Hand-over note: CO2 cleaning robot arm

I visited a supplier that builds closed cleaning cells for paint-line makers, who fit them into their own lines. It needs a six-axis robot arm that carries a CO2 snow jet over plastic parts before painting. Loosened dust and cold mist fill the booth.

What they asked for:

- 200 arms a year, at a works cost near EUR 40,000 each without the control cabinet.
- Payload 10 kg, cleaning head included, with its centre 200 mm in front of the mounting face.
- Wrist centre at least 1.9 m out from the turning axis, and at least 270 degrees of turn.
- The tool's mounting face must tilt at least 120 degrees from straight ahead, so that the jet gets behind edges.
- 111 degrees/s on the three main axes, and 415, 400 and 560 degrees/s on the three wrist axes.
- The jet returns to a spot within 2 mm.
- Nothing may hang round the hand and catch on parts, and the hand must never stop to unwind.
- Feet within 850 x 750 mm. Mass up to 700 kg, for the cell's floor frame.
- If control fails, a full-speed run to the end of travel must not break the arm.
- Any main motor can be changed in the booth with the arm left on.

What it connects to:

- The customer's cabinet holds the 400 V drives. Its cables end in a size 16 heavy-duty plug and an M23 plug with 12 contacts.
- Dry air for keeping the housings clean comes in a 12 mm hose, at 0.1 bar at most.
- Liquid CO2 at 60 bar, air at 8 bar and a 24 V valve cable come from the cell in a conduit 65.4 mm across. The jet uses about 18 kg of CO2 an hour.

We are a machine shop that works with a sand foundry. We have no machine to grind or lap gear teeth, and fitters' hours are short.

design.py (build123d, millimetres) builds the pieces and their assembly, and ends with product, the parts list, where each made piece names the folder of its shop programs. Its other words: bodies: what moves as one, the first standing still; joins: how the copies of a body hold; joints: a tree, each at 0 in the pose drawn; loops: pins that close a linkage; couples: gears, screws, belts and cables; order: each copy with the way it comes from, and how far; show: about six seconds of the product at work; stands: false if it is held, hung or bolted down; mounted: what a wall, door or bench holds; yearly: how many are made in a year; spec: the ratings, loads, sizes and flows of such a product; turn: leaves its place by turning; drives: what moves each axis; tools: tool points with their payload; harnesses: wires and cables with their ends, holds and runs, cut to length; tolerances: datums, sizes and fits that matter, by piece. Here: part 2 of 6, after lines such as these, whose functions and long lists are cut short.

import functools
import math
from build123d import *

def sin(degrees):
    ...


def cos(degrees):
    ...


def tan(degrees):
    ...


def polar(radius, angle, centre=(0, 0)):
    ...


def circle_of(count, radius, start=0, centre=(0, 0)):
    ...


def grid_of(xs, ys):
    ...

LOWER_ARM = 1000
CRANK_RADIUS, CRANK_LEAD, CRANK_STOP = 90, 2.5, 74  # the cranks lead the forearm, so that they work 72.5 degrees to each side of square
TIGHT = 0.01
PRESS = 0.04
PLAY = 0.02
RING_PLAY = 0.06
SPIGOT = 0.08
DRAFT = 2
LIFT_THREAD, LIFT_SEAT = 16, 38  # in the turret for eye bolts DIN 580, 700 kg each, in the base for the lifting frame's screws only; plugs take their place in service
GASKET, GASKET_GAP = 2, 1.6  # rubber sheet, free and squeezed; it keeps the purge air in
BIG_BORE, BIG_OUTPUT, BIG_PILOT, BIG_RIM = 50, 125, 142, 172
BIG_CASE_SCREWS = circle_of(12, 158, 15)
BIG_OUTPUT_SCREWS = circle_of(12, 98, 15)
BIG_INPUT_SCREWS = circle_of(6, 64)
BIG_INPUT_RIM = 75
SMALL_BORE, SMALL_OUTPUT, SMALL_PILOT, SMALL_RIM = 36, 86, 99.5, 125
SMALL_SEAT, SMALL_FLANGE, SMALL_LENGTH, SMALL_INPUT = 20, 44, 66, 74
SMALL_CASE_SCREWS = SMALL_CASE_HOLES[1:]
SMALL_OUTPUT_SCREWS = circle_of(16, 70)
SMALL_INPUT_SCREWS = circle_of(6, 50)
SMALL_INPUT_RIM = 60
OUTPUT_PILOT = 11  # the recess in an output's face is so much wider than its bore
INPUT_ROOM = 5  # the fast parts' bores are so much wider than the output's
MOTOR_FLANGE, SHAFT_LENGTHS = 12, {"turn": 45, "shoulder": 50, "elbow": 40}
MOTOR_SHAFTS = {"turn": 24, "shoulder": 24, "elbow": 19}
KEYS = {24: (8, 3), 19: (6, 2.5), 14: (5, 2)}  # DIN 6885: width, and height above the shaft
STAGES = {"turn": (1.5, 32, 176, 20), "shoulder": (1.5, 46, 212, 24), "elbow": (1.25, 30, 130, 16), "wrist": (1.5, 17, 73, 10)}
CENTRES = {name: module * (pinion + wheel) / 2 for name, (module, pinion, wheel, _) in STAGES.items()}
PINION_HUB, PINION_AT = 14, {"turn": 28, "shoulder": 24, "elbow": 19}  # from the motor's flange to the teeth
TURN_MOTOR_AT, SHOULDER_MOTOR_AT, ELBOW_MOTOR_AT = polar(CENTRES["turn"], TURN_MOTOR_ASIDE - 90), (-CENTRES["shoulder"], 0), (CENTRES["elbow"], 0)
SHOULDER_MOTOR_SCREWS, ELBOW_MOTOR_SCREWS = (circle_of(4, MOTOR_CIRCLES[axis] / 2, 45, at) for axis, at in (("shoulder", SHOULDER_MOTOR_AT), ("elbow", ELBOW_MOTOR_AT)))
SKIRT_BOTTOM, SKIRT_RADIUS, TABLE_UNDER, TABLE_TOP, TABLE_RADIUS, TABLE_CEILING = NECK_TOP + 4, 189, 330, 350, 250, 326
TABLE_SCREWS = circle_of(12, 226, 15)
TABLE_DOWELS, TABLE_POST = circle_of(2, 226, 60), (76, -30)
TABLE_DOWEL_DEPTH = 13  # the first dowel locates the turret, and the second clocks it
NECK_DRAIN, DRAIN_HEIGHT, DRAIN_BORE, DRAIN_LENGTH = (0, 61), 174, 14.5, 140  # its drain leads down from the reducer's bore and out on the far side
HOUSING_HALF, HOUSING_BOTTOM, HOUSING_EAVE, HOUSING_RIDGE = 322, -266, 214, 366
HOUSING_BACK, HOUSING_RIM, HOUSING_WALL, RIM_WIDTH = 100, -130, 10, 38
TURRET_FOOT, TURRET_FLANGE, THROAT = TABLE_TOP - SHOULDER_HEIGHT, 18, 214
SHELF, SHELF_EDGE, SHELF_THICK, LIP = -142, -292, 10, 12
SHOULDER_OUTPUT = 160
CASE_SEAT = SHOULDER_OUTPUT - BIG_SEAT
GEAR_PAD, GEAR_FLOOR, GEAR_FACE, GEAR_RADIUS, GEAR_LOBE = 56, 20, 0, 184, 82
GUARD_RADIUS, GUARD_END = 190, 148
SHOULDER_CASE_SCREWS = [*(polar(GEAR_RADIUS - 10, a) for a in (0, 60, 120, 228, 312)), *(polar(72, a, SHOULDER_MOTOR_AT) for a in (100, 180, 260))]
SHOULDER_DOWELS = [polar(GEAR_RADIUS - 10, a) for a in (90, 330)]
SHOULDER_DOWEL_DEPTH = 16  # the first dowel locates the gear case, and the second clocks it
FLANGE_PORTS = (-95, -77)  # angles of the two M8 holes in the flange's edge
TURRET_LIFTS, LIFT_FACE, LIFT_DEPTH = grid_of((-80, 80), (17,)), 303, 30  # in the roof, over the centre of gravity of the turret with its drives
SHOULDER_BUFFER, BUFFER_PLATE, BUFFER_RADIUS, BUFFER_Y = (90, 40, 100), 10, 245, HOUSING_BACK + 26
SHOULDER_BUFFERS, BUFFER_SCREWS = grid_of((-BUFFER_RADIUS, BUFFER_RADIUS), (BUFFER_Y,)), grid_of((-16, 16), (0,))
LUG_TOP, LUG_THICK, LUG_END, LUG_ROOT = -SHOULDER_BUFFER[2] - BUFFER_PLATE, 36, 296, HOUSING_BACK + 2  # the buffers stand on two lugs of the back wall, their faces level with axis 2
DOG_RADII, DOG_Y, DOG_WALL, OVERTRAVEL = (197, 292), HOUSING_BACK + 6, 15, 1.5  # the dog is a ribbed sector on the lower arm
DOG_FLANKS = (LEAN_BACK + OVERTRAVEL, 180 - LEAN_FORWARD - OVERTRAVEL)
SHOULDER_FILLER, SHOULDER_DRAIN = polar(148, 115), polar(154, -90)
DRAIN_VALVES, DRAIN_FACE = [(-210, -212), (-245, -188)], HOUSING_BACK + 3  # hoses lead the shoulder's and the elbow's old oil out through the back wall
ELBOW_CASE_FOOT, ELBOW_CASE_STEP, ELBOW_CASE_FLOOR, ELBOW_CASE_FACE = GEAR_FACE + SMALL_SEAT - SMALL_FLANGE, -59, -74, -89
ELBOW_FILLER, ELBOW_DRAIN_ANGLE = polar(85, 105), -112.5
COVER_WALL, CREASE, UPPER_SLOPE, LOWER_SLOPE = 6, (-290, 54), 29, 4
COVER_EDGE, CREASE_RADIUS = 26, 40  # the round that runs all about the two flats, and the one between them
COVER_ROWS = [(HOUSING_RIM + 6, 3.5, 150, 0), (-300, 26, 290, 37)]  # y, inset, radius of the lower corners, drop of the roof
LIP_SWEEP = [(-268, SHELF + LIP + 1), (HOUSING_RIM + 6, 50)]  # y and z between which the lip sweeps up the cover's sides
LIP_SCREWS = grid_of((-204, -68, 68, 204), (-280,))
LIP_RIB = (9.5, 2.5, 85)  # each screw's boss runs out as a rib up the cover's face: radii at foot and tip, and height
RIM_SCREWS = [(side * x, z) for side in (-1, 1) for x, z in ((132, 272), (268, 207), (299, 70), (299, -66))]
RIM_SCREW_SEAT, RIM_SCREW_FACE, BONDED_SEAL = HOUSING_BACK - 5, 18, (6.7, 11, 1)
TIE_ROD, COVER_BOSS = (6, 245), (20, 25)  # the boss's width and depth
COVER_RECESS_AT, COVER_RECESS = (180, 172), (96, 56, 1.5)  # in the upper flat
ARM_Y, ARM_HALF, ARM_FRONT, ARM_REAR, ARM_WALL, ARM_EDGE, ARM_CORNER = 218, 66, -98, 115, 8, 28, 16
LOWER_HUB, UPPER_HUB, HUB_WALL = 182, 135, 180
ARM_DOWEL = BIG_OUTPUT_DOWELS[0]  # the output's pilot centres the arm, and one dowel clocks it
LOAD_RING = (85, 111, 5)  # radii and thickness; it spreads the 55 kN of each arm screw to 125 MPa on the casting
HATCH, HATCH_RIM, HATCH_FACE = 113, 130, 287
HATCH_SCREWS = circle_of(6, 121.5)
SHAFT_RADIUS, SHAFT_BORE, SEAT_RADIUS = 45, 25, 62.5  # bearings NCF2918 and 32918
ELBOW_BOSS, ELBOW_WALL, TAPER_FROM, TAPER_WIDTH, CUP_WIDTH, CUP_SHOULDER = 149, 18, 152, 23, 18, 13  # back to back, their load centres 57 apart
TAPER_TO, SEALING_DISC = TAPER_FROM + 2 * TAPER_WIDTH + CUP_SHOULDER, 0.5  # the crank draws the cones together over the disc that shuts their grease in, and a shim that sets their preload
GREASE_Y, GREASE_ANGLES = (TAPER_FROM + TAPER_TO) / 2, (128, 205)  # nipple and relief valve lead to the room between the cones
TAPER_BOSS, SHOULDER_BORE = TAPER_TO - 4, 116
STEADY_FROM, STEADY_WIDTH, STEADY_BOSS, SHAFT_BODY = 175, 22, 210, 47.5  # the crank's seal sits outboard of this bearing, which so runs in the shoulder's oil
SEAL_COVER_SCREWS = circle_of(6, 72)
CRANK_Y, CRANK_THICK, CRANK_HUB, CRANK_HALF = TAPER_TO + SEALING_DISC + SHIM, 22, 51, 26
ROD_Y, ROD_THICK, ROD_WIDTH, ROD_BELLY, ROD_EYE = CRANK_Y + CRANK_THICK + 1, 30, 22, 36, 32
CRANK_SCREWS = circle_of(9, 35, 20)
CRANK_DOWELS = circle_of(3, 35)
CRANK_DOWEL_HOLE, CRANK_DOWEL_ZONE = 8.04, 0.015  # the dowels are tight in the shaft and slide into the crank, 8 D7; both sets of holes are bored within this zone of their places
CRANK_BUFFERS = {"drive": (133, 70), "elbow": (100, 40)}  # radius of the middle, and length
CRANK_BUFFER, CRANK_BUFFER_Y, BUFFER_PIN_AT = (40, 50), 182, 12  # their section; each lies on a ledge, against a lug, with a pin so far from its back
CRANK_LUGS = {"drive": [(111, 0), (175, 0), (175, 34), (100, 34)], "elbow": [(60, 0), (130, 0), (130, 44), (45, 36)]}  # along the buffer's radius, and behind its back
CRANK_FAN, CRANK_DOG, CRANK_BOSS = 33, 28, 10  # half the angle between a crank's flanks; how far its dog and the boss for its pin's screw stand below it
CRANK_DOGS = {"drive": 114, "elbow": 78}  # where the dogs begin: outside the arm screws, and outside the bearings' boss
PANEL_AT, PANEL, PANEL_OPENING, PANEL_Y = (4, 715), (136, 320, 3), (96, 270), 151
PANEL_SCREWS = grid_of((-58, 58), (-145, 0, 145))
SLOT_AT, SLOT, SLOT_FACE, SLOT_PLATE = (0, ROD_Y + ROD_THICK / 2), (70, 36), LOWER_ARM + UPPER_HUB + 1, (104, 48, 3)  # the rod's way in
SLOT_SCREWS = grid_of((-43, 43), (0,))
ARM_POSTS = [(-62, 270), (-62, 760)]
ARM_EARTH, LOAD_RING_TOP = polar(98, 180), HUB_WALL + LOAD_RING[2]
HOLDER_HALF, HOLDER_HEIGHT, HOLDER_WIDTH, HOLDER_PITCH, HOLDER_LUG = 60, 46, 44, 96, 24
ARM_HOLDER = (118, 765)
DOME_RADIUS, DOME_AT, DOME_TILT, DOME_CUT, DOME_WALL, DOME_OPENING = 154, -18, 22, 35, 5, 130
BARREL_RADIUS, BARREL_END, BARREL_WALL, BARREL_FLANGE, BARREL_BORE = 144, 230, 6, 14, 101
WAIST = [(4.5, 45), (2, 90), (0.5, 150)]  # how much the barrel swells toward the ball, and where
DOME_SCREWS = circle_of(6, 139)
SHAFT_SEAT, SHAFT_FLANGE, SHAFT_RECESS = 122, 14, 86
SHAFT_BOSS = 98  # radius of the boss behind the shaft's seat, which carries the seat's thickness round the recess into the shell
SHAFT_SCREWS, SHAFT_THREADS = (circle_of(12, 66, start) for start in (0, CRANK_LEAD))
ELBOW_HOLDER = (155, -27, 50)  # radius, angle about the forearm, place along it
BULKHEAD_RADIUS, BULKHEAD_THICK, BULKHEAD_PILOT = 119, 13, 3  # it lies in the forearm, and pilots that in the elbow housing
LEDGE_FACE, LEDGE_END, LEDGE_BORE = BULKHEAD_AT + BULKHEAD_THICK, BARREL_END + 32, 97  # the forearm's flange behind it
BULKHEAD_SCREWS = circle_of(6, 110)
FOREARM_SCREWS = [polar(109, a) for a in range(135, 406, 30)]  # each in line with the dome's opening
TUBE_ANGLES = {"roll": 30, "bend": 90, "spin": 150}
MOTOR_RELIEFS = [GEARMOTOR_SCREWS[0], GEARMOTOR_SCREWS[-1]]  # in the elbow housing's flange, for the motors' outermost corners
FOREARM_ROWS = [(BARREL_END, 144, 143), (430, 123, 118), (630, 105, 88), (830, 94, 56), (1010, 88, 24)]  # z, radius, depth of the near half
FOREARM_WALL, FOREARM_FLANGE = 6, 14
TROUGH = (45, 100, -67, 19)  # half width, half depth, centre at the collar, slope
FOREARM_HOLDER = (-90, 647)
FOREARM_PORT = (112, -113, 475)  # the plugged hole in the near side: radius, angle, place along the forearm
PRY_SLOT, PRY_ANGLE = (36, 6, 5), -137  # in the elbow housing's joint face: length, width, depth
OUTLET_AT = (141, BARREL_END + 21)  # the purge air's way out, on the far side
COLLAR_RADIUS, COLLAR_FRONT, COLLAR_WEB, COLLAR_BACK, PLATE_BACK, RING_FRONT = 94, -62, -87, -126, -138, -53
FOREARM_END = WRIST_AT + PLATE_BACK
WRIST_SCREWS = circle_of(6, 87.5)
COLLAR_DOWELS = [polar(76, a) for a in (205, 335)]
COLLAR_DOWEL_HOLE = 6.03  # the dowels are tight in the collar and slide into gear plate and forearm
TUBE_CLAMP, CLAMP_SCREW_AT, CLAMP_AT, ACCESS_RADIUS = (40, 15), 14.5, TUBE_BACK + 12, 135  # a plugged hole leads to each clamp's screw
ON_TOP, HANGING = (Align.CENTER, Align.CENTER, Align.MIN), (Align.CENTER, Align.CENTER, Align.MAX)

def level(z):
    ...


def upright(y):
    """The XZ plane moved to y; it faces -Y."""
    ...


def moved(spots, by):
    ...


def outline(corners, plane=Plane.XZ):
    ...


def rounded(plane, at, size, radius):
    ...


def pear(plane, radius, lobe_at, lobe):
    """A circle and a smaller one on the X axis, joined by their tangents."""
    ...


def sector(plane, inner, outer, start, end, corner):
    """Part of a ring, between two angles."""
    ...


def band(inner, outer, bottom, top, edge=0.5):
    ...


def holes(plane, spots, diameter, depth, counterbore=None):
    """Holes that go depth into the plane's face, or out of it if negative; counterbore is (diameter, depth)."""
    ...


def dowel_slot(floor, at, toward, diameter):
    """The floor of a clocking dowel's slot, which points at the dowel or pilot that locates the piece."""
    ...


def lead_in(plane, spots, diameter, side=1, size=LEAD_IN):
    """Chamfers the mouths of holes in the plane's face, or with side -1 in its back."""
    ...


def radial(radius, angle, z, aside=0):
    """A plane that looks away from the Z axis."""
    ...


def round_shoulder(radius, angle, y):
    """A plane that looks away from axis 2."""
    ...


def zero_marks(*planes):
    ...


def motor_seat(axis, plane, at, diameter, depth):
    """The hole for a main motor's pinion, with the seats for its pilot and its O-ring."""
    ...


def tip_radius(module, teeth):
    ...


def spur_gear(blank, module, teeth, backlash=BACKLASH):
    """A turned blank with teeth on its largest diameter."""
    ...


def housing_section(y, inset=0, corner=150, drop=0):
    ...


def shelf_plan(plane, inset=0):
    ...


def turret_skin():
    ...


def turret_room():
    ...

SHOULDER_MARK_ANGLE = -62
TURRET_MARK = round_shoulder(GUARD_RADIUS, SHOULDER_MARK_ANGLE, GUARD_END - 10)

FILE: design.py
FLANGE_PORT_PLANES = [radial(TABLE_RADIUS, angle, TURRET_FOOT + TURRET_FLANGE / 2) for angle in FLANGE_PORTS]
LUG_SCREWS = [spot for at in SHOULDER_BUFFERS for spot in moved(BUFFER_SCREWS, at)]
LUG_CUT, LUG_SEATS = 20, [(197, LUG_TOP + 10), (215, LUG_TOP - LUG_THICK - 10)]  # the milled seats of buffer and screws: the cutter, and where it ends
TABLE_DOWEL_SLOT = dowel_slot(level(TURRET_FOOT + TABLE_DOWEL_DEPTH), TABLE_DOWELS[1], TABLE_DOWELS[0], 10)


def make_turret():
    with BuildPart() as turret:
        add(turret_skin())
        add(turret_room(), mode=Mode.SUBTRACT)
        split(bisect_by=level(TURRET_FOOT))
        with Locations((0, HOUSING_RIM, SHELF)):
            Box(3 * HOUSING_HALF, 200, 600, align=(Align.CENTER, Align.MAX, Align.MIN), mode=Mode.SUBTRACT)
        extrude(pear(upright(GEAR_PAD), GEAR_RADIUS + 8, SHOULDER_MOTOR_AT, GEAR_LOBE + 8), 5, mode=Mode.SUBTRACT)
        holes(upright(CASE_SEAT), [(0, 0)], 2 * BIG_RIM + 6, 150)
        with BuildSketch(upright(LUG_ROOT)):
            for side, (x, z) in grid_of((-1, 1), LUG_SEATS):
                SlotCenterPoint((side * LUG_END, z), (side * x, z), LUG_CUT)
        extrude(amount=LUG_ROOT - GUARD_END, mode=Mode.SUBTRACT)
        holes(level(LUG_TOP), LUG_SCREWS, 9, LUG_THICK)
        holes(upright(DRAIN_FACE + 4), DRAIN_VALVES, 20, -HOUSING_WALL - 8, (36, 4))  # M20 x 1.5
        holes(level(LIFT_FACE + 12), TURRET_LIFTS, LIFT_THREAD, LIFT_DEPTH + 12, (LIFT_SEAT, 12))
        for plane in FLANGE_PORT_PLANES:
            holes(plane, [(0, 0)], 8, 13)
        lead_in(upright(CASE_SEAT), [(0, 0)], 2 * BIG_PILOT, -1)
        zero_marks(TURRET_MARK)
        holes(upright(CASE_SEAT), [(0, 0)], 2 * BIG_PILOT, GEAR_PAD - CASE_SEAT)
        holes(upright(CASE_SEAT), BIG_CASE_SCREWS, 12, -26)
        holes(upright(GEAR_PAD), SHOULDER_CASE_SCREWS, 8, 20)
        holes(upright(GEAR_PAD), SHOULDER_DOWELS, 10, 16)
        holes(upright(HOUSING_BACK), RIM_SCREWS, 6.6, HOUSING_RIM - HOUSING_BACK, (RIM_SCREW_FACE, HOUSING_BACK - RIM_SCREW_SEAT))
        holes(level(TURRET_FOOT), TABLE_SCREWS, 10, -TURRET_FLANGE - 6)
        holes(level(TURRET_FOOT), TABLE_DOWELS[:1], 10, -TABLE_DOWEL_DEPTH)
        extrude(TABLE_DOWEL_SLOT, -TABLE_DOWEL_DEPTH, mode=Mode.SUBTRACT)
        holes(level(SHELF - SHELF_THICK - 3), LIP_SCREWS, 6.6, -SHELF_THICK - 3, (13, 4))
    return turret.part


def cover_body(wall):
    """The pillow of the drive cover with its two flats, or with a wall the room inside it."""
    y, z = CREASE[0] + 0.9 * wall, CREASE[1] - wall / 3  # the flats are a little thinner than the sides, through which they are fed
    flats = [(0, z - 400), (y + 400 * tan(LOWER_SLOPE), z - 400), (y, z, wall - CREASE_RADIUS), (y + 400 * tan(UPPER_SLOPE), z + 400), (0, z + 400)]
    with BuildPart() as cover:
        loft([housing_section(at, inset + wall, corner, drop) for at, inset, corner, drop in COVER_ROWS], ruled=True)
        extrude(outline(flats, Plane.YZ), HOUSING_HALF + 10, both=True, mode=Mode.INTERSECT)
        front = [edge for face in cover.faces() if face.normal_at().Y < -0.7 for edge in face.edges()]
        fillet([edge for edge in front if front.count(edge) == 1], COVER_EDGE - wall)
    return cover.part


def cover_lip():
    """The lip lies on the shelf, and sweeps up both sides to the rim."""
    foot, (rim, top) = LIP_SWEEP
    with BuildPart() as lip:
        extrude(shelf_plan(level(SHELF - 20)), top - SHELF + 20)
        section = [(rim, SHELF - 30), (SHELF_EDGE - 1, SHELF - 30), (SHELF_EDGE - 1, SHELF + LIP), (*foot, -30), (rim, top)]
        extrude(outline(section, Plane.YZ), HOUSING_HALF, both=True, mode=Mode.INTERSECT)
    return lip.part


@functools.cache
def drive_cover_skin():
    rim, flat = upright(HOUSING_RIM + 3), Plane((0, *CREASE), x_dir=(1, 0, 0), z_dir=(0, -cos(UPPER_SLOPE), sin(UPPER_SLOPE)))
    with BuildPart() as cover:
        add(cover_body(0))
        extrude(rounded(flat, (COVER_RECESS_AT[0], (COVER_RECESS_AT[1] - CREASE[1]) / cos(UPPER_SLOPE)), COVER_RECESS, 8), -COVER_RECESS[2], taper=45, mode=Mode.SUBTRACT)
        add(cover_lip())
        with Locations(level(SHELF)), Locations(*LIP_SCREWS):
            Cone(*LIP_RIB, align=ON_TOP)
        split(bisect_by=rim)
        split(bisect_by=Plane((0, SHELF_EDGE, SHELF + GASKET_GAP - 2), z_dir=(0, sin(1.2), cos(1.2))))
        extrude(rounded(rim, (0, 60), (440, 280), 40), -40, taper=5)
    return cover.part


@functools.cache
def drive_cover_room():
    with BuildPart() as room:
        add(cover_body(COVER_WALL))
        with BuildSketch(upright(HOUSING_RIM + 7)):
            for x, z in RIM_SCREWS:
                SlotCenterPoint((1.1 * x, 1.1 * z), (x, z), COVER_BOSS[0])
        extrude(amount=COVER_BOSS[1] + 7, taper=DRAFT, mode=Mode.SUBTRACT)
    return room.part


COVER_RIM, COVER_LIP = upright(HOUSING_RIM - GASKET_GAP), level(SHELF + GASKET_GAP)


def make_drive_cover():
    with BuildPart() as cover:
        add(drive_cover_skin())
        add(drive_cover_room(), mode=Mode.SUBTRACT)
        split(bisect_by=COVER_RIM)
        split(bisect_by=COVER_LIP)
        holes(COVER_LIP, LIP_SCREWS, 6, -17)
        holes(COVER_RIM, RIM_SCREWS, 6, -18)
    return cover.part


# ================ Lower arm

def arm_body(wall):
    with BuildSketch(upright(ARM_Y)) as side:
        Circle(LOWER_HUB - wall)
        with Locations((0, LOWER_ARM)):
            Circle(UPPER_HUB - wall)
        with Locations((ARM_FRONT + wall, 0)):
            Rectangle(ARM_REAR - ARM_FRONT - 2 * wall, LOWER_ARM, align=Align.MIN)
        fillet([v for v in side.vertices() if 1 < v.Y < LOWER_ARM - 1], 160 + wall)
    with BuildPart() as arm:
        extrude(side.sketch, ARM_HALF - wall, taper=DRAFT)
        fillet(arm.faces().sort_by(Axis.Y)[0].edges(), ARM_CORNER if wall else ARM_EDGE)
        mirror(about=upright(ARM_Y))
    return arm.part


HUBS = [(0, 0), (0, LOWER_ARM)]
CRANK_HUBS = dict(zip(CRANK_BUFFERS, HUBS))
CRANK_STOPS = grid_of(CRANK_BUFFERS, (1, -1))
HEEL, HEEL_LUG = -LOWER_HUB - 1, (124, 30, 8)  # the stub of the lugs by which the casting is clamped
ARM_STUBS = [(SLOT_PLATE[0] / 2 + 2, SLOT_FACE - 11, 1), (HEEL_LUG[0] / 2 - 2, HEEL + 11, -1)]  # what is left at each end when its lugs are milled off: half width, floor, and the way out
ARM_HOLDER_PLANE = Plane((ARM_HOLDER[0], ARM_Y, ARM_HOLDER[1]), x_dir=(0, 1, 0), z_dir=(1, 0, 0))
HOLDER_SCREWS = grid_of((-HOLDER_PITCH / 2, HOLDER_PITCH / 2), (0,))


def at_buffer(crank, side, along, behind):
    """A place in the arm: along the radius through a crank buffer's middle, and behind that buffer's back."""
    angle = side * (CRANK_STOP + CRANK_FAN)
    return polar(along, angle, polar(CRANK_BUFFERS[crank][1] / 2 + behind, angle + 90 * side, CRANK_HUBS[crank]))


BUFFER_PINS = [at_buffer(crank, side, CRANK_BUFFERS[crank][0], -BUFFER_PIN_AT) for crank, side in CRANK_STOPS]
GREASE_PLANES = [Plane(Pos(0, 0, LOWER_ARM) * round_shoulder(UPPER_HUB, angle, GREASE_Y).location) for angle in GREASE_ANGLES]
GREASE_LENGTH = UPPER_HUB - SHOULDER_BORE / 2 + 2


def shoulder_dog():
    (inner, outer), (back, front), root = DOG_RADII, DOG_FLANKS, ARM_Y - ARM_HALF
    middle, flank = (inner + outer) / 2, math.degrees(DOG_WALL / inner)
    with BuildPart() as dog:
        extrude(sector(upright(root + 4), inner, outer, back, front, 5), root + 4 - DOG_Y, taper=DRAFT)
        for start, end in ((inner + DOG_WALL, middle - DOG_WALL / 2), (middle + DOG_WALL / 2, outer - DOG_WALL)):
            extrude(sector(upright(DOG_Y), start, end, back + flank, front - flank, 6), DOG_Y - root, taper=DRAFT, mode=Mode.SUBTRACT)
    return dog.part


@functools.cache
def lower_arm_skin():
    parting = upright(ARM_Y)
    with BuildPart() as arm:
        add(arm_body(0))
        with Locations(upright(HATCH_FACE + 3)), Locations(*HUBS):
            Cone(HATCH_RIM, HATCH_RIM + 1.5, 40, align=ON_TOP)
        with Locations(upright(ELBOW_BOSS + 7)), Locations(HUBS[1]):
            Cone(84, 82, 10, align=ON_TOP)
        extrude(rounded(upright(PANEL_Y + 4), PANEL_AT, (PANEL[0] + 4, PANEL[1] + 4), 14), 7, taper=5)
        extrude(rounded(parting, (ARM_HOLDER[0] - 10, ARM_HOLDER[1]), (30, HOLDER_WIDTH + 10), 5), HOLDER_HALF, both=True, taper=DRAFT)
        extrude(rounded(parting, (0, SLOT_FACE - 12), (SLOT_PLATE[0] + 10, 34), 5), 58, both=True, taper=DRAFT)
        extrude(rounded(parting, (0, HEEL + 12), HEEL_LUG, 2), HEEL_LUG[2], both=True, taper=DRAFT)
        add(shoulder_dog())
    return arm.part


@functools.cache
def lower_arm_room():
    near = upright(ARM_Y - ARM_HALF)
    depth = lambda y: y - ARM_Y + ARM_HALF
    with BuildPart() as room:
        add(arm_body(ARM_WALL))
        revolve(outline([(0, 0), (LOWER_HUB, 0), (LOWER_HUB, SHOULDER_OUTPUT + 14), (135, SHOULDER_OUTPUT + 14), (HATCH - 2, HUB_WALL + 2), (76, HUB_WALL + 2),
                         (72, STEADY_BOSS + 2), (0, STEADY_BOSS + 2)], Plane.XY), Axis.Y, mode=Mode.SUBTRACT)
        extrude(rounded(near, (0, BUFFER_RADIUS), (2 * LOWER_HUB, 170), 30), -2 * ARM_WALL, taper=45, mode=Mode.SUBTRACT)
        for crank, side in CRANK_STOPS:
            lug = CRANK_LUGS[crank]
            ledge = [(along, behind or -2 * BUFFER_PIN_AT) for along, behind in lug]
            for corners, height in ((ledge, -depth(CRANK_BUFFER_Y)), (lug, CRANK_BUFFER[1] - 1)):
                extrude(outline([(*at_buffer(crank, side, *corner), -4) for corner in corners], upright(CRANK_BUFFER_Y)), height, dir=(0, 1, 0), mode=Mode.SUBTRACT)
        extrude(rounded(GREASE_PLANES[1], (-8, 0), (36, 20), 8), SEAT_RADIUS - UPPER_HUB, mode=Mode.SUBTRACT)
        with Locations(upright(TAPER_BOSS + 2)), Locations(HUBS[1]):
            Cone(81, 79, 30, align=HANGING)
        with Locations(near):
            with Locations(HUBS[1]):
                Cone(72, 77, depth(TAPER_BOSS + 2), align=HANGING, mode=Mode.SUBTRACT)
                Cone(UPPER_HUB - 4, UPPER_HUB + 20, ELBOW_WALL, align=HANGING, mode=Mode.SUBTRACT)
            with Locations(*ARM_POSTS):
                Cone(11, 13, 22, align=HANGING, mode=Mode.SUBTRACT)
        with Locations(ARM_HOLDER_PLANE), Locations(*HOLDER_SCREWS):
            Cone(9, 12, 14, align=HANGING, mode=Mode.SUBTRACT)
        with Locations(upright(HATCH_FACE + 40)), Locations(*HUBS):
            Cone(HATCH - 12, HATCH - 10, 60, align=ON_TOP)
        with Locations(upright(ARM_Y)), Locations(*HUBS):
            Cone(56, 53, ARM_HALF + 40, align=ON_TOP)
        extrude(rounded(upright(ARM_Y), PANEL_AT, PANEL_OPENING, 20), ARM_HALF + 35, taper=DRAFT)
    return room.part


ARM_POST_Y = ARM_Y - ARM_HALF + 22
ARM_MARKS = [round_shoulder(LOWER_HUB - 1, SHOULDER_MARK_ANGLE, ARM_Y - 30), Plane((0, ARM_Y - 30, SLOT_FACE))]
ARM_SEATS, BOSS_FACE = [(HUBS[0], STEADY_FROM, STEADY_BOSS), (HUBS[1], TAPER_TO - TAPER_WIDTH, TAPER_BOSS)], 74  # floor and mouth of the seats that open to the hatches
ARM_DOWEL_SLOT = dowel_slot(upright(HUB_WALL), ARM_DOWEL, HUBS[0], 12)


def make_lower_arm():
    with BuildPart() as arm:
        add(lower_arm_skin())
        add(lower_arm_room(), mode=Mode.SUBTRACT)
        split(bisect_by=upright(HATCH_FACE))
        split(bisect_by=level(SLOT_FACE), keep=Keep.BOTTOM)
        split(bisect_by=level(HEEL))
        for (half, floor, out), side in grid_of(ARM_STUBS, (-1, 1)):
            with Locations((side * (half + 10), ARM_Y, floor + 10 * out)):
                Box(20, 2 * ARM_HALF, 20, mode=Mode.SUBTRACT)
        holes(upright(HATCH_FACE), HUBS, 2 * HATCH, -16)
        holes(upright(HATCH_FACE), [spot for hub in HUBS for spot in moved(HATCH_SCREWS, hub)], 5, -14)
        holes(upright(SHOULDER_OUTPUT), HUBS[:1], 2 * BIG_OUTPUT, -10)
        holes(upright(SHOULDER_OUTPUT - 3), HUBS[:1], 2 * BIG_PILOT + 6, -10)
        for hub, floor, mouth in ARM_SEATS:
            holes(upright(mouth), [hub], SHOULDER_BORE, ELBOW_BOSS - mouth, (2 * SEAT_RADIUS, mouth - floor))
            holes(upright(mouth), [hub], 2 * BOSS_FACE, 3)
            lead_in(upright(mouth), [hub], 2 * SEAT_RADIUS, -1)
        holes(upright(ELBOW_BOSS), HUBS[1:], 2 * SEAT_RADIUS, TAPER_FROM + TAPER_WIDTH - ELBOW_BOSS)
        lead_in(upright(ELBOW_BOSS), HUBS[1:], 2 * SEAT_RADIUS)
        lead_in(upright(SHOULDER_OUTPUT - 3), HUBS[:1], 2 * BIG_OUTPUT)
        with BuildSketch(upright(HUB_WALL)):
            Circle(LOAD_RING[1] + 1)
            Circle(LOAD_RING[0] - 1, mode=Mode.SUBTRACT)
        extrude(amount=-LOAD_RING[2], mode=Mode.SUBTRACT)
        holes(upright(HUB_WALL), BIG_OUTPUT_SCREWS, 13.5, SHOULDER_OUTPUT - HUB_WALL)
        extrude(ARM_DOWEL_SLOT, HUB_WALL - SHOULDER_OUTPUT, mode=Mode.SUBTRACT)
        holes(upright(ELBOW_BOSS), HUBS[1:], 176, -5)
        holes(upright(ELBOW_BOSS), moved(SEAL_COVER_SCREWS, HUBS[1]), 6, 18)
        holes(upright(CRANK_BUFFER_Y), BUFFER_PINS[:2], 10, ELBOW_BOSS - CRANK_BUFFER_Y)
        holes(upright(CRANK_BUFFER_Y), BUFFER_PINS[2:], 10, -20)
        for plane in GREASE_PLANES:
            holes(plane, [(0, 0)], 9, GREASE_LENGTH, (10, 10))  # M10 x 1
        zero_marks(*ARM_MARKS)
        holes(upright(HUB_WALL), [ARM_EARTH], 6, -15)
        extrude(rounded(upright(PANEL_Y), PANEL_AT, (PANEL[0] + 10, PANEL[1] + 10), 14), 5, mode=Mode.SUBTRACT)
        holes(upright(PANEL_Y), moved(PANEL_SCREWS, PANEL_AT), 4, 10)
        holes(upright(ARM_POST_Y), ARM_POSTS, 6, -14)
        extrude(rounded(level(SLOT_FACE), SLOT_AT, SLOT, 6.5), -24, mode=Mode.SUBTRACT)
        holes(level(SLOT_FACE), moved(SLOT_SCREWS, SLOT_AT), 5, 13)
        extrude(rounded(ARM_HOLDER_PLANE, (0, 0), (2 * HOLDER_HALF + 20, HOLDER_WIDTH + 20), 5), 10, mode=Mode.SUBTRACT)
        holes(ARM_HOLDER_PLANE, HOLDER_SCREWS, 8, 16)
    return arm.part


HUB_COVER_FLANGE = 8
HUB_COVER_SKIN = [(0, -2), (HATCH_RIM, -2), (HATCH_RIM - 0.5, HUB_COVER_FLANGE + 2, -2), (HATCH - 1, HUB_COVER_FLANGE + 2, -3), (HATCH - 4, 17, -6), (61, 32, -156), (0, 32)]
HUB_COVER_ROOM = [(0, -20), (90, -20), (91, -2), (HATCH - 5, -2), (HATCH - 9, 12, -10), (60, 26, -150), (0, 26)]


def make_hub_cover():
    with BuildPart() as cover:
        revolve(outline(HUB_COVER_SKIN))
        revolve(outline(HUB_COVER_ROOM), mode=Mode.SUBTRACT)
        split(bisect_by=Plane.XY)
        holes(level(HUB_COVER_FLANGE + 2), HATCH_SCREWS, 5.5, HUB_COVER_FLANGE + 2, (10, 2))
    return cover.part


# ================ Elbow housing and forearm

DOME_PLANE = Plane((0, 0, DOME_AT), x_dir=(1, 0, 0), z_dir=(0, -sin(DOME_TILT), -cos(DOME_TILT))).offset(DOME_CUT)
ELBOW_HOLDER_PLANE = Plane((*polar(*ELBOW_HOLDER[:2]), ELBOW_HOLDER[2]), x_dir=(*polar(1, ELBOW_HOLDER[1] + 90), 0), z_dir=(*polar(1, ELBOW_HOLDER[1]), 0))
FOREARM_HOLDER_PLANE = Plane((0, *FOREARM_HOLDER), x_dir=(1, 0, 0), z_dir=(0, -1, 0))


def roof(plane, height):
    """Cuts a pattern off above the plane, with draft to both sides of its YZ plane."""
    eave = height - 170 * tan(1.2)
    extrude(plane.location * outline([(-170, eave), (0, height), (170, eave), (170, 160), (-170, 160)]), 170, both=True, mode=Mode.SUBTRACT)


def elbow_body(wall, end):
    """The ball of the elbow, running out into its barrel."""
    radius = DOME_RADIUS - wall
    with BuildPart() as elbow:
        with BuildSketch(Plane.XZ):
            with BuildLine():
                ball = Spline(*(polar(radius, a, (0, DOME_AT)) for a in range(-80, 11, 10)), *((BARREL_RADIUS - wall + swell, z) for swell, z in WAIST), (BARREL_RADIUS - wall, end))
                Polyline(ball @ 1, (0, end), (0, DOME_AT - radius), ball @ 0)
            make_face()
        revolve()
    return elbow.part


@functools.cache
def elbow_housing_skin():
    with BuildPart() as pad:
        extrude(rounded(Plane.YZ, (-76, ELBOW_HOLDER[2]), (142, HOLDER_WIDTH + 14), 10), 180, taper=DRAFT)
        split(bisect_by=ELBOW_HOLDER_PLANE.offset(2), keep=Keep.BOTTOM)
    with BuildPart() as housing:
        add(elbow_body(0, BARREL_END + 8))
        add(pad.part)
        for end in (DOME_PLANE, level(BARREL_END)):
            roof(end, 4.8)
    return housing.part

@functools.cache
def elbow_housing_room():
    with BuildPart() as room:
        add(elbow_body(BARREL_WALL, BARREL_END - BARREL_FLANGE))
        split(bisect_by=DOME_PLANE.offset(-14), keep=Keep.BOTTOM)
        revolve(DOME_PLANE.location * outline([(0, -20), (DOME_OPENING, -20), (DOME_OPENING, 45), (0, 45)]), Axis(DOME_PLANE.origin, DOME_PLANE.z_dir))
        revolve(outline([(0, SHAFT_SEAT - 20), (SHAFT_BOSS, SHAFT_SEAT - 20, -6), (SHAFT_BOSS + 28, DOME_RADIUS), (0, DOME_RADIUS)], Plane.XY), Axis.Y, mode=Mode.SUBTRACT)
        revolve(outline([(0, BARREL_END - 20), (BARREL_BORE - 3, BARREL_END - 20), (BARREL_BORE - 3, BARREL_END + 45), (0, BARREL_END + 45)]))
        revolve(outline([(0, SHAFT_SEAT - 25), (37, SHAFT_SEAT - 25), (37, SHAFT_SEAT + 2), (SHAFT_RECESS - 3, SHAFT_SEAT + 2), (SHAFT_RECESS - 3, DOME_RADIUS + 30), (0, DOME_RADIUS + 30)], Plane.XY), Axis.Y)
        for end in (DOME_PLANE, level(BARREL_END), Plane((0, DOME_RADIUS - 15, 0), x_dir=(1, 0, 0), z_dir=(0, 1, 0))):
            roof(end, 40)
    return room.part


ELBOW_MARK = radial(DOME_RADIUS - 1, 30, 0)
PRY_FLOOR = Plane((*polar(BARREL_RADIUS, PRY_ANGLE), BARREL_END - PRY_SLOT[2]), x_dir=(*polar(1, PRY_ANGLE + 90), 0), z_dir=(0, 0, 1))


def make_elbow_housing():
    front = level(BARREL_END)
    with BuildPart() as housing:
        add(elbow_housing_skin())
        add(elbow_housing_room(), mode=Mode.SUBTRACT)
        for face in (front, DOME_PLANE, ELBOW_HOLDER_PLANE):
            split(bisect_by=face, keep=Keep.BOTTOM)
        holes(front, [(0, 0)], 2 * BARREL_BORE, BARREL_FLANGE + 1)
        holes(front, FOREARM_SCREWS, 9, BARREL_FLANGE + 1)
        holes(front, MOTOR_RELIEFS, 20, BARREL_FLANGE + 1)
        lead_in(front, [(0, 0)], 2 * BARREL_BORE)
        with BuildSketch(PRY_FLOOR):
            SlotOverall(PRY_SLOT[0], 2 * PRY_SLOT[1])
        extrude(amount=PRY_SLOT[2], mode=Mode.SUBTRACT)
        zero_marks(ELBOW_MARK)
        holes(upright(SHAFT_SEAT), [(0, 0)], 2 * SHAFT_RECESS, 40)
        holes(upright(SHAFT_SEAT), [(0, 0)], 80, -21)
        holes(upright(SHAFT_SEAT), SHAFT_THREADS, 10, -21)
        holes(DOME_PLANE, DOME_SCREWS, 5, 15)
        holes(ELBOW_HOLDER_PLANE, HOLDER_SCREWS, 8, 22)
    return housing.part


def elbow_cover_skin():
    with BuildPart() as cover:
        with Locations((0, 0, -DOME_CUT)):
            Sphere(DOME_RADIUS)
        split(bisect_by=level(-2))
        with Locations(level(-2)):
            Cone(98, 100, 25, align=HANGING)
    return cover.part


def elbow_cover_room():
    with BuildPart() as room:
        with Locations((0, 0, -DOME_CUT)):
            Sphere(DOME_RADIUS - DOME_WALL)
        with Locations(level(-3)), Locations(*DOME_SCREWS):
            Cone(9, 12, 60, align=ON_TOP, mode=Mode.SUBTRACT)
    return room.part


DOME_SEAT, DOME_NOTCH = 10, 12


def make_elbow_cover():
    with BuildPart() as cover:
        add(elbow_cover_skin())
        add(elbow_cover_room(), mode=Mode.SUBTRACT)
        split(bisect_by=Plane.XY)
        with BuildSketch(level(DOME_SEAT)):
            for x, y in DOME_SCREWS:
                SlotCenterPoint((1.1 * x, 1.1 * y), (x, y), DOME_NOTCH)
        extrude(amount=40, mode=Mode.SUBTRACT)
        holes(level(DOME_SEAT), DOME_SCREWS, 5.5, DOME_SEAT)
    return cover.part


def forearm_body(wall):
    """A cone whose near half flattens toward the wrist, with the trough in which the hose dives to the collar."""
    half_width, half_depth, centre, slope = TROUGH
    with BuildPart() as forearm:
        for k, (z, radius, depth) in enumerate(FOREARM_ROWS):
            with BuildSketch(level(z - 12 * (k == 0))):
                with BuildLine():
                    CenterArc((0, 0), radius - wall, 0, 180)
                    add(Edge.make_ellipse(radius - wall, depth - wall, start_angle=180, end_angle=360))
                make_face()
        loft()
        with BuildSketch(level(FOREARM_END - FOREARM_FLANGE), mode=Mode.PRIVATE) as trough, Locations((0, centre)):
            Ellipse(half_width + wall, half_depth + wall)
        extrude(trough.sketch, 420, dir=(0, sin(slope), cos(slope)), both=True, mode=Mode.SUBTRACT)
    return forearm.part


@functools.cache
def forearm_skin():
    back = FOREARM_END - FOREARM_FLANGE
    with BuildPart() as forearm:
        add(forearm_body(0))
        revolve(outline([(0, BARREL_END - 20), (160, BARREL_END - 20), (160, BARREL_END - 1), (0, BARREL_END - 10)]), mode=Mode.SUBTRACT)
        revolve(outline([(0, back - 5), (COLLAR_RADIUS, back, -4), (COLLAR_RADIUS, FOREARM_END + 2), (0, FOREARM_END + 7)]))
        extrude(rounded(upright(-40), (0, FOREARM_HOLDER[1]), (2 * HOLDER_HALF + 6, HOLDER_WIDTH + 6), 8), -FOREARM_HOLDER[0] - 38, taper=DRAFT)
    return forearm.part


@functools.cache
def forearm_room():
    with BuildPart() as room:
        add(forearm_body(FOREARM_WALL))
        revolve(outline([(0, LEDGE_END), (BULKHEAD_RADIUS + 5, LEDGE_END), (150, LEDGE_END + 20), (150, FOREARM_END - FOREARM_FLANGE - 6), (0, FOREARM_END - FOREARM_FLANGE - 6)]), mode=Mode.INTERSECT)
        revolve(outline([(0, BARREL_END - 60), (BULKHEAD_RADIUS - 3, BARREL_END - 50), (BULKHEAD_RADIUS - 3, LEDGE_FACE - 3), (LEDGE_BORE, LEDGE_FACE - 3), (LEDGE_BORE, LEDGE_END + 10), (0, LEDGE_END + 10)]))
        with BuildSketch(level(FOREARM_END - FOREARM_FLANGE - 10)):
            SlotArc(Edge.make_circle(CENTRES["wrist"], start_angle=TUBE_ANGLES["roll"], end_angle=TUBE_ANGLES["spin"]), 26)
        extrude(amount=FOREARM_FLANGE + 20)
        revolve(outline([(0, FOREARM_END + 3), (84, FOREARM_END + 3), (84, FOREARM_END + 40), (0, FOREARM_END + 48)]))
    return room.part


GUIDE_SEAT = 60
OUTLET_PLANE = Plane((0, *OUTLET_AT), x_dir=(1, 0, 0), z_dir=(0, 1, 0))
ACCESS_PLANES = [radial(ACCESS_RADIUS, angle, CLAMP_AT, CLAMP_SCREW_AT) for angle in TUBE_ANGLES.values()] + [radial(*FOREARM_PORT)]


def make_forearm():
    back, front = level(BARREL_END), level(FOREARM_END)
    with BuildPart() as forearm:
        add(forearm_skin())
        add(forearm_room(), mode=Mode.SUBTRACT)
        split(bisect_by=back)
        split(bisect_by=front, keep=Keep.BOTTOM)
        holes(back, [(0, 0)], 2 * BULKHEAD_RADIUS, BARREL_END - LEDGE_FACE)
        lead_in(back, [(0, 0)], 2 * BULKHEAD_RADIUS, -1)
        holes(level(LEDGE_FACE), FOREARM_SCREWS, 8, LEDGE_FACE - LEDGE_END)
        holes(level(LEDGE_FACE), BULKHEAD_SCREWS, 6, -16)
        holes(OUTLET_PLANE.offset(3), [(0, 0)], 8, 50, (12, 17))  # M12 x 1.5, down to the shoulder that the valve tightens against
        for plane in ACCESS_PLANES:
            holes(plane.offset(3), [(0, 0)], 10, 13)  # M10 x 1
        holes(front, [(0, 0)], GUIDE_SEAT, FOREARM_FLANGE + 5, (GUIDE_SEAT + 8, 4))
        holes(front, WRIST_SCREWS, 5, 12.5)
        holes(front, COLLAR_DOWELS, COLLAR_DOWEL_HOLE, FOREARM_FLANGE + 3)
        extrude(rounded(FOREARM_HOLDER_PLANE, (0, 0), (2 * HOLDER_HALF + 20, HOLDER_WIDTH + 10), 5), 10, mode=Mode.SUBTRACT)
        holes(FOREARM_HOLDER_PLANE, HOLDER_SCREWS, 8, 16)
    return forearm.part


# ================ Main drives

def pinion_blank(axis):
    module, teeth, _, width = STAGES[axis]
    bore, tip = MOTOR_SHAFTS[axis] / 2, tip_radius(module, teeth)
    hub = math.floor(tip - 2.25 * module - 0.2)
    return [(bore, -PINION_HUB, 1), (hub, -PINION_HUB, 0.5), (hub, 0), (tip, 0), (tip, width), (bore, width, 0.5)]


def keyway(bore, width, height):
    with BuildSketch() as sketch:
        Rectangle(bore + height + 0.3, width, align=(Align.MIN, Align.CENTER))
    return sketch.sketch


def set_screw_plane(radius):
    return Plane((0, radius, -PINION_HUB / 2), x_dir=(1, 0, 0), z_dir=(0, 1, 0))


def main_pinion(axis):
    module, teeth = STAGES[axis][:2]
    with BuildPart() as pinion:
        spur_gear(pinion_blank(axis), module, teeth)
        extrude(keyway(MOTOR_SHAFTS[axis] / 2, *KEYS[MOTOR_SHAFTS[axis]]), 30, both=True, mode=Mode.SUBTRACT)
        holes(set_screw_plane(0), [(0, 0)], 5, -40)
    return pinion.part


def make_turn_pinion():
    return main_pinion("turn")


def make_shoulder_pinion():
    return main_pinion("shoulder")


def make_elbow_pinion():
    return main_pinion("elbow")


WHEEL_WEB, WHEEL_LIP = 11, 3
LIGHT_WEB, WHEEL_HOLES = 6, {"turn": (circle_of(12, 104), 30), "shoulder": (circle_of(8, 118), 50)}  # the two large wheels are kept light, for their stops' sake


def wheel_blank(axis):
    """A dished wheel; it lies on the reducer's input flange at height 0, and its lip pilots on that flange."""
    module, _, teeth, width = STAGES[axis]
    bore, pilot = (SMALL_BORE + INPUT_ROOM, SMALL_INPUT_RIM) if axis == "elbow" else (BIG_BORE + INPUT_ROOM, BIG_INPUT_RIM)
    tip, light = tip_radius(module, teeth), axis in WHEEL_HOLES
    rim = round(tip - (5 if light else 7) * module)
    web = [(rim - 2, LIGHT_WEB, -2), (bore, LIGHT_WEB, 0.5)] if light else [(rim - 3, WHEEL_WEB, -2), (bore, WHEEL_WEB, 0.5)]
    return [(bore, 0, 0.5), (pilot, 0), (pilot, -WHEEL_LIP, 0.5), (pilot + 6, -WHEEL_LIP, 0.5), (pilot + 6, 0), (tip, 0), (tip, width), (rim, width), *web]


def main_wheel(axis):
    module, teeth = STAGES[axis][::2]
    with BuildPart() as wheel:
        spur_gear(wheel_blank(axis), module, teeth)
        holes(level(WHEEL_WEB), SMALL_INPUT_SCREWS if axis == "elbow" else BIG_INPUT_SCREWS, 6.6, WHEEL_WEB, (11, 6))
        if axis in WHEEL_HOLES:
            holes(level(LIGHT_WEB), *WHEEL_HOLES[axis], LIGHT_WEB)
    return wheel.part


def make_turn_wheel():
    return main_wheel("turn")


def make_shoulder_wheel():
    return main_wheel("shoulder")


def make_elbow_wheel():
    return main_wheel("elbow")


CARRIER_SCREWS = [polar(142, a) for a in (-45, 40, 85)]
SHOULDER_DOWEL_SLOT = dowel_slot(upright(GEAR_PAD - SHOULDER_DOWEL_DEPTH), SHOULDER_DOWELS[1], SHOULDER_DOWELS[0], 10)


@functools.cache
def shoulder_case_casting():
    mouth = upright(GEAR_PAD + 2)
    with BuildPart() as case:
        extrude(pear(upright(GEAR_FACE - 2), GEAR_RADIUS + 2, SHOULDER_MOTOR_AT, GEAR_LOBE + 3), GEAR_FACE - GEAR_PAD - 4, taper=DRAFT)
        extrude(pear(mouth, GEAR_RADIUS - 19, SHOULDER_MOTOR_AT, 44), GEAR_PAD - GEAR_FLOOR + 2, taper=DRAFT, mode=Mode.SUBTRACT)
        with Locations(upright(GEAR_FLOOR)):
            Cone(SMALL_PILOT - 2, SMALL_PILOT - 3, GEAR_FLOOR - GEAR_FACE + 2, align=ON_TOP, mode=Mode.SUBTRACT)
    return case.part


def make_shoulder_gear_case():
    face = upright(GEAR_FACE)
    with BuildPart() as case:
        add(shoulder_case_casting())
        split(bisect_by=upright(GEAR_PAD))
        split(bisect_by=face, keep=Keep.BOTTOM)
        holes(face, [(0, 0)], 2 * SMALL_PILOT, GEAR_FLOOR)
        holes(face, SMALL_CASE_SCREWS, 10, GEAR_FLOOR)
        motor_seat("shoulder", face, SHOULDER_MOTOR_AT, 80, GEAR_FLOOR)
        holes(face, SHOULDER_MOTOR_SCREWS, 8, GEAR_FLOOR + 1)
        holes(face, SHOULDER_CASE_SCREWS, 9, GEAR_PAD, (14, 20))
        holes(face, CARRIER_SCREWS, 6, 15)
        holes(face, [SHOULDER_FILLER], 12, GEAR_FLOOR)  # M12 x 1.5
        holes(face, [SHOULDER_DRAIN], 16, GEAR_FLOOR)  # M16 x 1.5
        lead_in(face, [(0, 0)], 2 * SMALL_PILOT)
        holes(upright(GEAR_PAD), SHOULDER_DOWELS[:1], 10, -SHOULDER_DOWEL_DEPTH)
        extrude(SHOULDER_DOWEL_SLOT, -SHOULDER_DOWEL_DEPTH, mode=Mode.SUBTRACT)
    return case.part


ELBOW_CASE_POST, ELBOW_CASE_SEAT, ELBOW_CASE_WALL = (20, 86), ELBOW_CASE_STEP + 2, ELBOW_CASE_FLOOR - ELBOW_CASE_FACE
ELBOW_DRAIN, ELBOW_DRAIN_LENGTH = round_shoulder(SMALL_RIM + 2, ELBOW_DRAIN_ANGLE, ELBOW_CASE_STEP), 32


def elbow_case_skin():
    with BuildPart() as case:
        extrude(pear(upright(ELBOW_CASE_STEP), SMALL_RIM + 1, ELBOW_MOTOR_AT, GEAR_LOBE + 3), ELBOW_CASE_STEP - ELBOW_CASE_FOOT - 2, taper=DRAFT)
        extrude(pear(upright(ELBOW_CASE_STEP), SMALL_PILOT + 10, ELBOW_MOTOR_AT, GEAR_LOBE + 2), ELBOW_CASE_STEP - ELBOW_CASE_FACE + 2, taper=DRAFT)
        with BuildSketch(upright(ELBOW_CASE_STEP)), Locations(polar(SMALL_RIM - 12, ELBOW_DRAIN_ANGLE)):
            RectangleRounded(24, 32, 4, rotation=ELBOW_DRAIN_ANGLE)
        extrude(amount=15, taper=DRAFT)
    return case.part


def elbow_case_room():
    mouth, floor = ELBOW_CASE_FOOT + 2, ELBOW_CASE_FLOOR + 2
    with BuildPart() as room:
        revolve(outline([(0, mouth + 25), (SMALL_PILOT - 4, mouth + 25), (SMALL_PILOT - 2, mouth), (SMALL_PILOT - 4, floor), (30, floor), (28.5, ELBOW_CASE_FACE - 20), (0, ELBOW_CASE_FACE - 20)], Plane.XY), Axis.Y)
        extrude(outline([(128, -48, -8), (172, -24, -8), (172, 24, -8), (128, 48, -8)], upright(mouth)), mouth - floor, taper=DRAFT)
        extrude(pear(upright(mouth), SMALL_PILOT, ELBOW_MOTOR_AT, GEAR_LOBE - 4), -25, taper=DRAFT)
    return room.part


def make_elbow_gear_case():
    face = upright(ELBOW_CASE_FACE)
    with BuildPart() as case:
        add(elbow_case_skin())
        add(elbow_case_room(), mode=Mode.SUBTRACT)
        split(bisect_by=upright(ELBOW_CASE_FOOT))
        split(bisect_by=face, keep=Keep.BOTTOM)
        holes(upright(ELBOW_CASE_FLOOR), [(0, 0)], 2 * SMALL_PILOT, 60)
        holes(face, [(0, 0)], 64, 25, (70, 8))
        lead_in(face, [(0, 0)], 70)
        lead_in(upright(ELBOW_CASE_FOOT), [(0, 0)], 2 * SMALL_PILOT, -1)
        motor_seat("elbow", face, ELBOW_MOTOR_AT, 46, SHAFT_LENGTHS["elbow"] + 2)
        holes(face, ELBOW_MOTOR_SCREWS, 8, 19)
        holes(face, SMALL_CASE_SCREWS, 11, 80, (23, ELBOW_CASE_SEAT - ELBOW_CASE_FACE))
        holes(face, [ELBOW_FILLER], 12, ELBOW_CASE_WALL)  # M12 x 1.5
        holes(ELBOW_DRAIN, [(0, 0)], DRAIN_BORE, ELBOW_DRAIN_LENGTH, (16, 16))  # M16 x 1.5
        holes(face, [ELBOW_CASE_POST], 6, ELBOW_CASE_WALL)
    return case.part


ELBOW_OUTPUT = GEAR_FACE + SMALL_SEAT
CRANK_PILOT, CRANK_PILOT_ZONE = (28, 3), 0.025  # radius, height; the zone of its axis
ELBOW_TUBE_RADIUS = 27.5


def crank_end(z):
    """A shaft's end under a crank, with the crank's pilot."""
    return [(CRANK_PILOT[0] - PLAY, z), (CRANK_PILOT[0] - PLAY, z + CRANK_PILOT[1], 0.5), (SHAFT_BORE, z + CRANK_PILOT[1], 0.5)]


# The two shafts: heights are the robot's y
CRANK_SPIGOT = SMALL_BORE + OUTPUT_PILOT - PLAY
SEAL_TRACK = SHAFT_RADIUS - RING_PLAY  # the bearing slides over it without touching
CRANK_SHAFT = [(ELBOW_TUBE_RADIUS, ELBOW_OUTPUT - 3, 0.5), (CRANK_SPIGOT, ELBOW_OUTPUT - 3, 0.5), (CRANK_SPIGOT, ELBOW_OUTPUT), (82, ELBOW_OUTPUT, 0.5), (82, ELBOW_OUTPUT + 14, 1), (SHAFT_BODY, ELBOW_OUTPUT + 14, -2),
               (SHAFT_BODY, STEADY_FROM, 0.8), (SHAFT_RADIUS + TIGHT, STEADY_FROM), (SHAFT_RADIUS + TIGHT, STEADY_FROM + STEADY_WIDTH), (SEAL_TRACK, STEADY_FROM + STEADY_WIDTH + 1), (SEAL_TRACK, CRANK_Y, 1),
               *crank_end(CRANK_Y), (SHAFT_BORE, ELBOW_OUTPUT + 17), (ELBOW_TUBE_RADIUS, ELBOW_OUTPUT + 17)]
ELBOW_SHAFT = [(SHAFT_BORE, SHAFT_SEAT - 6, -4), (40 - PLAY, SHAFT_SEAT - 6, 1), (40 - PLAY, SHAFT_SEAT), (80, SHAFT_SEAT, 0.5), (80, SHAFT_SEAT + SHAFT_FLANGE, 1), (50, SHAFT_SEAT + SHAFT_FLANGE, -1), (50, TAPER_FROM, 1),
               (SHAFT_RADIUS + TIGHT, TAPER_FROM), (SHAFT_RADIUS + TIGHT, CRANK_Y, 0.6), *crank_end(CRANK_Y)]
ELBOW_CABLE_TUBE = band(SHAFT_BORE, ELBOW_TUBE_RADIUS + PRESS, 0, ELBOW_OUTPUT + 17 - ELBOW_CASE_FACE + 3, 0.8)
SEAL_COVER = [(53, 0, 0.5), (81, 0, 1), (81, 11, 0.5), (SEAT_RADIUS - SPIGOT, 11), (SEAT_RADIUS - SPIGOT, 14, 0.5), (57.5, 14, 0.5), (57.5, 2), (53, 2)]


def make_crank_shaft():
    with BuildPart() as shaft:
        revolve(outline(CRANK_SHAFT))
        holes(level(ELBOW_OUTPUT + 14), SMALL_OUTPUT_SCREWS, 9, 14, (15, 8))
        holes(level(CRANK_Y), CRANK_SCREWS, 8, 22)
        holes(level(CRANK_Y), CRANK_DOWELS, 8, 14)
    return shaft.part


def make_elbow_shaft():
    with BuildPart() as shaft:
        revolve(outline(ELBOW_SHAFT))
        holes(level(SHAFT_SEAT + SHAFT_FLANGE), SHAFT_SCREWS, 11, SHAFT_FLANGE, (17, 9))
        holes(level(CRANK_Y), CRANK_SCREWS, 8, 22)
        holes(level(CRANK_Y), CRANK_DOWELS, 8, 14)
    return shaft.part


def make_elbow_cable_tube():
    with BuildPart() as tube:
        revolve(outline(ELBOW_CABLE_TUBE))
    return tube.part


def make_seal_cover():
    with BuildPart() as cover:
        revolve(outline(SEAL_COVER))
        holes(Plane.XY, SEAL_COVER_SCREWS, 6.6, -11, (11, 6))
    return cover.part


CRANK_EYE, PIN_RADIUS, PIN_SEAT = [(CRANK_RADIUS, 0)], 15, 14
BALL_WIDTH, BALL_RING = 22, (47, 18)  # GE30: the inner ring's width, and the outer ring
BALL_AT = ROD_Y + (ROD_THICK - BALL_WIDTH) / 2 - CRANK_Y - CRANK_THICK  # the spacer sets the ball in the rod's middle plane
PIN_HEAD = BALL_AT + BALL_WIDTH
CRANK_PIN = [(8.5, -PIN_SEAT + 0.5), (PIN_RADIUS + TIGHT, -PIN_SEAT + 0.5, 1), (PIN_RADIUS + TIGHT, PIN_HEAD), (17.5, PIN_HEAD), (17.5, PIN_HEAD + 4, 0.5), (8.5, PIN_HEAD + 4)]
PIN_SPACER = [(PIN_RADIUS + 0.1, 0, 0.3), (22, 0, 0.3), (22, 2), (17.5, BALL_AT), (PIN_RADIUS + 0.1, BALL_AT, 0.3)]


def crank_plan(name):
    """The end fans out, so that each flank lies flat on its buffer."""
    radius, length = CRANK_BUFFERS[name]
    x, y = polar(radius + CRANK_BUFFER[0] / 2, CRANK_FAN, polar(length / 2, CRANK_FAN - 90))
    neck = x - (y - CRANK_HALF) / tan(CRANK_FAN)
    with BuildSketch() as plan:
        with BuildLine():
            Polyline((x, y), (neck, CRANK_HALF), (0, CRANK_HALF), (0, -CRANK_HALF), (neck, -CRANK_HALF), (x, -y))
            ThreePointArc((x, -y), (math.hypot(x, y), 0), (x, y))
        make_face()
        fillet([v for v in plan.vertices() if v.X > neck + 1], 3)
        Circle(CRANK_HUB)
        fillet([v for v in plan.vertices() if 0 < v.X < neck + 1], 10)
    return plan.sketch


def crank_steps(name):
    """The underside is milled away up to each place, down to each height."""
    return [(CRANK_DOGS["drive"], -CRANK_BOSS)] * (name == "drive") + [(CRANK_DOGS["elbow"], 0)]


def fanned_crank(name):
    top = level(CRANK_THICK)
    with BuildPart() as crank:
        extrude(top * crank_plan(name), CRANK_THICK + CRANK_DOG, dir=(0, 0, -1))
        for x, z in crank_steps(name):
            with Locations((x, 0, z)):
                Box(2 * x, 4 * CRANK_HUB, CRANK_DOG, align=(Align.MAX, Align.CENTER, Align.MAX), mode=Mode.SUBTRACT)
        holes(Plane.XY, [(0, 0)], 2 * SHAFT_BORE, -CRANK_THICK, (2 * CRANK_PILOT[0], CRANK_PILOT[1] + 0.5))
        holes(top, CRANK_SCREWS, 9, CRANK_THICK, (14, 9))
        holes(Plane.XY, CRANK_DOWELS, CRANK_DOWEL_HOLE, -18)  # blind, so that the dowels are shut in
        holes(top, CRANK_EYE, 16, CRANK_THICK + CRANK_DOG, (2 * PIN_RADIUS, PIN_SEAT))
        lead_in(top, CRANK_EYE, 2 * PIN_RADIUS)
    return crank.part


def make_drive_crank():
    return fanned_crank("drive")


def make_crank():
    return fanned_crank("elbow")


def make_pin_spacer():
    return turned(PIN_SPACER)


def make_crank_pin():
    """Its M16 screw clamps ball and spacer to the crank with 100 kN, so that they stay shut under the rod's 50 kN."""
    with BuildPart() as pin:
        revolve(outline(CRANK_PIN))
    return pin.part


ROD_SEAT, ROD_BORE = (BALL_RING[0] - PRESS, (ROD_THICK + BALL_RING[1]) / 2), 42
ROD_CLAMPS = grid_of(((ROD_WIDTH - ROD_BELLY) / 2,), (300, LOWER_ARM - 300))  # on the belly's neutral axis


def rod_plan():
    edge = ROD_WIDTH / 2
    belly = [(-edge, 0), (-edge, 80, -200), (edge - ROD_BELLY, 300, -800)]
    with BuildSketch() as plan:
        with Locations(*HUBS):
            Circle(ROD_EYE)
        add(outline([(edge, 0), (edge, LOWER_ARM), *((x, LOWER_ARM - y, *rest) for x, y, *rest in belly), *belly[::-1]], Plane.XY))
        fillet([v for v in plan.vertices() if 1 < min(v.Y, LOWER_ARM - v.Y) < ROD_EYE], 40)
    return plan.sketch


def make_rod():
    """Sized for 50 kN: the elbow's peak torque at the ends of its travel, and more than a run into the buffers gives."""
    with BuildPart() as rod:
        extrude(rod_plan(), ROD_THICK)
        holes(level(ROD_THICK), HUBS, ROD_BORE, ROD_THICK, ROD_SEAT)
        lead_in(level(ROD_THICK), HUBS, ROD_SEAT[0])
        holes(level(ROD_THICK), ROD_CLAMPS, 6.6, ROD_THICK)
    return rod.part


def make_load_ring():
    inner, outer, thick = LOAD_RING
    with BuildPart() as ring:
        Cylinder(outer, thick, align=ON_TOP)
        holes(level(thick), [(0, 0)], 2 * inner, thick)
        holes(level(thick), BIG_OUTPUT_SCREWS, 13, thick)
        holes(level(thick), [ARM_EARTH], 6.6, thick)
    return ring.part
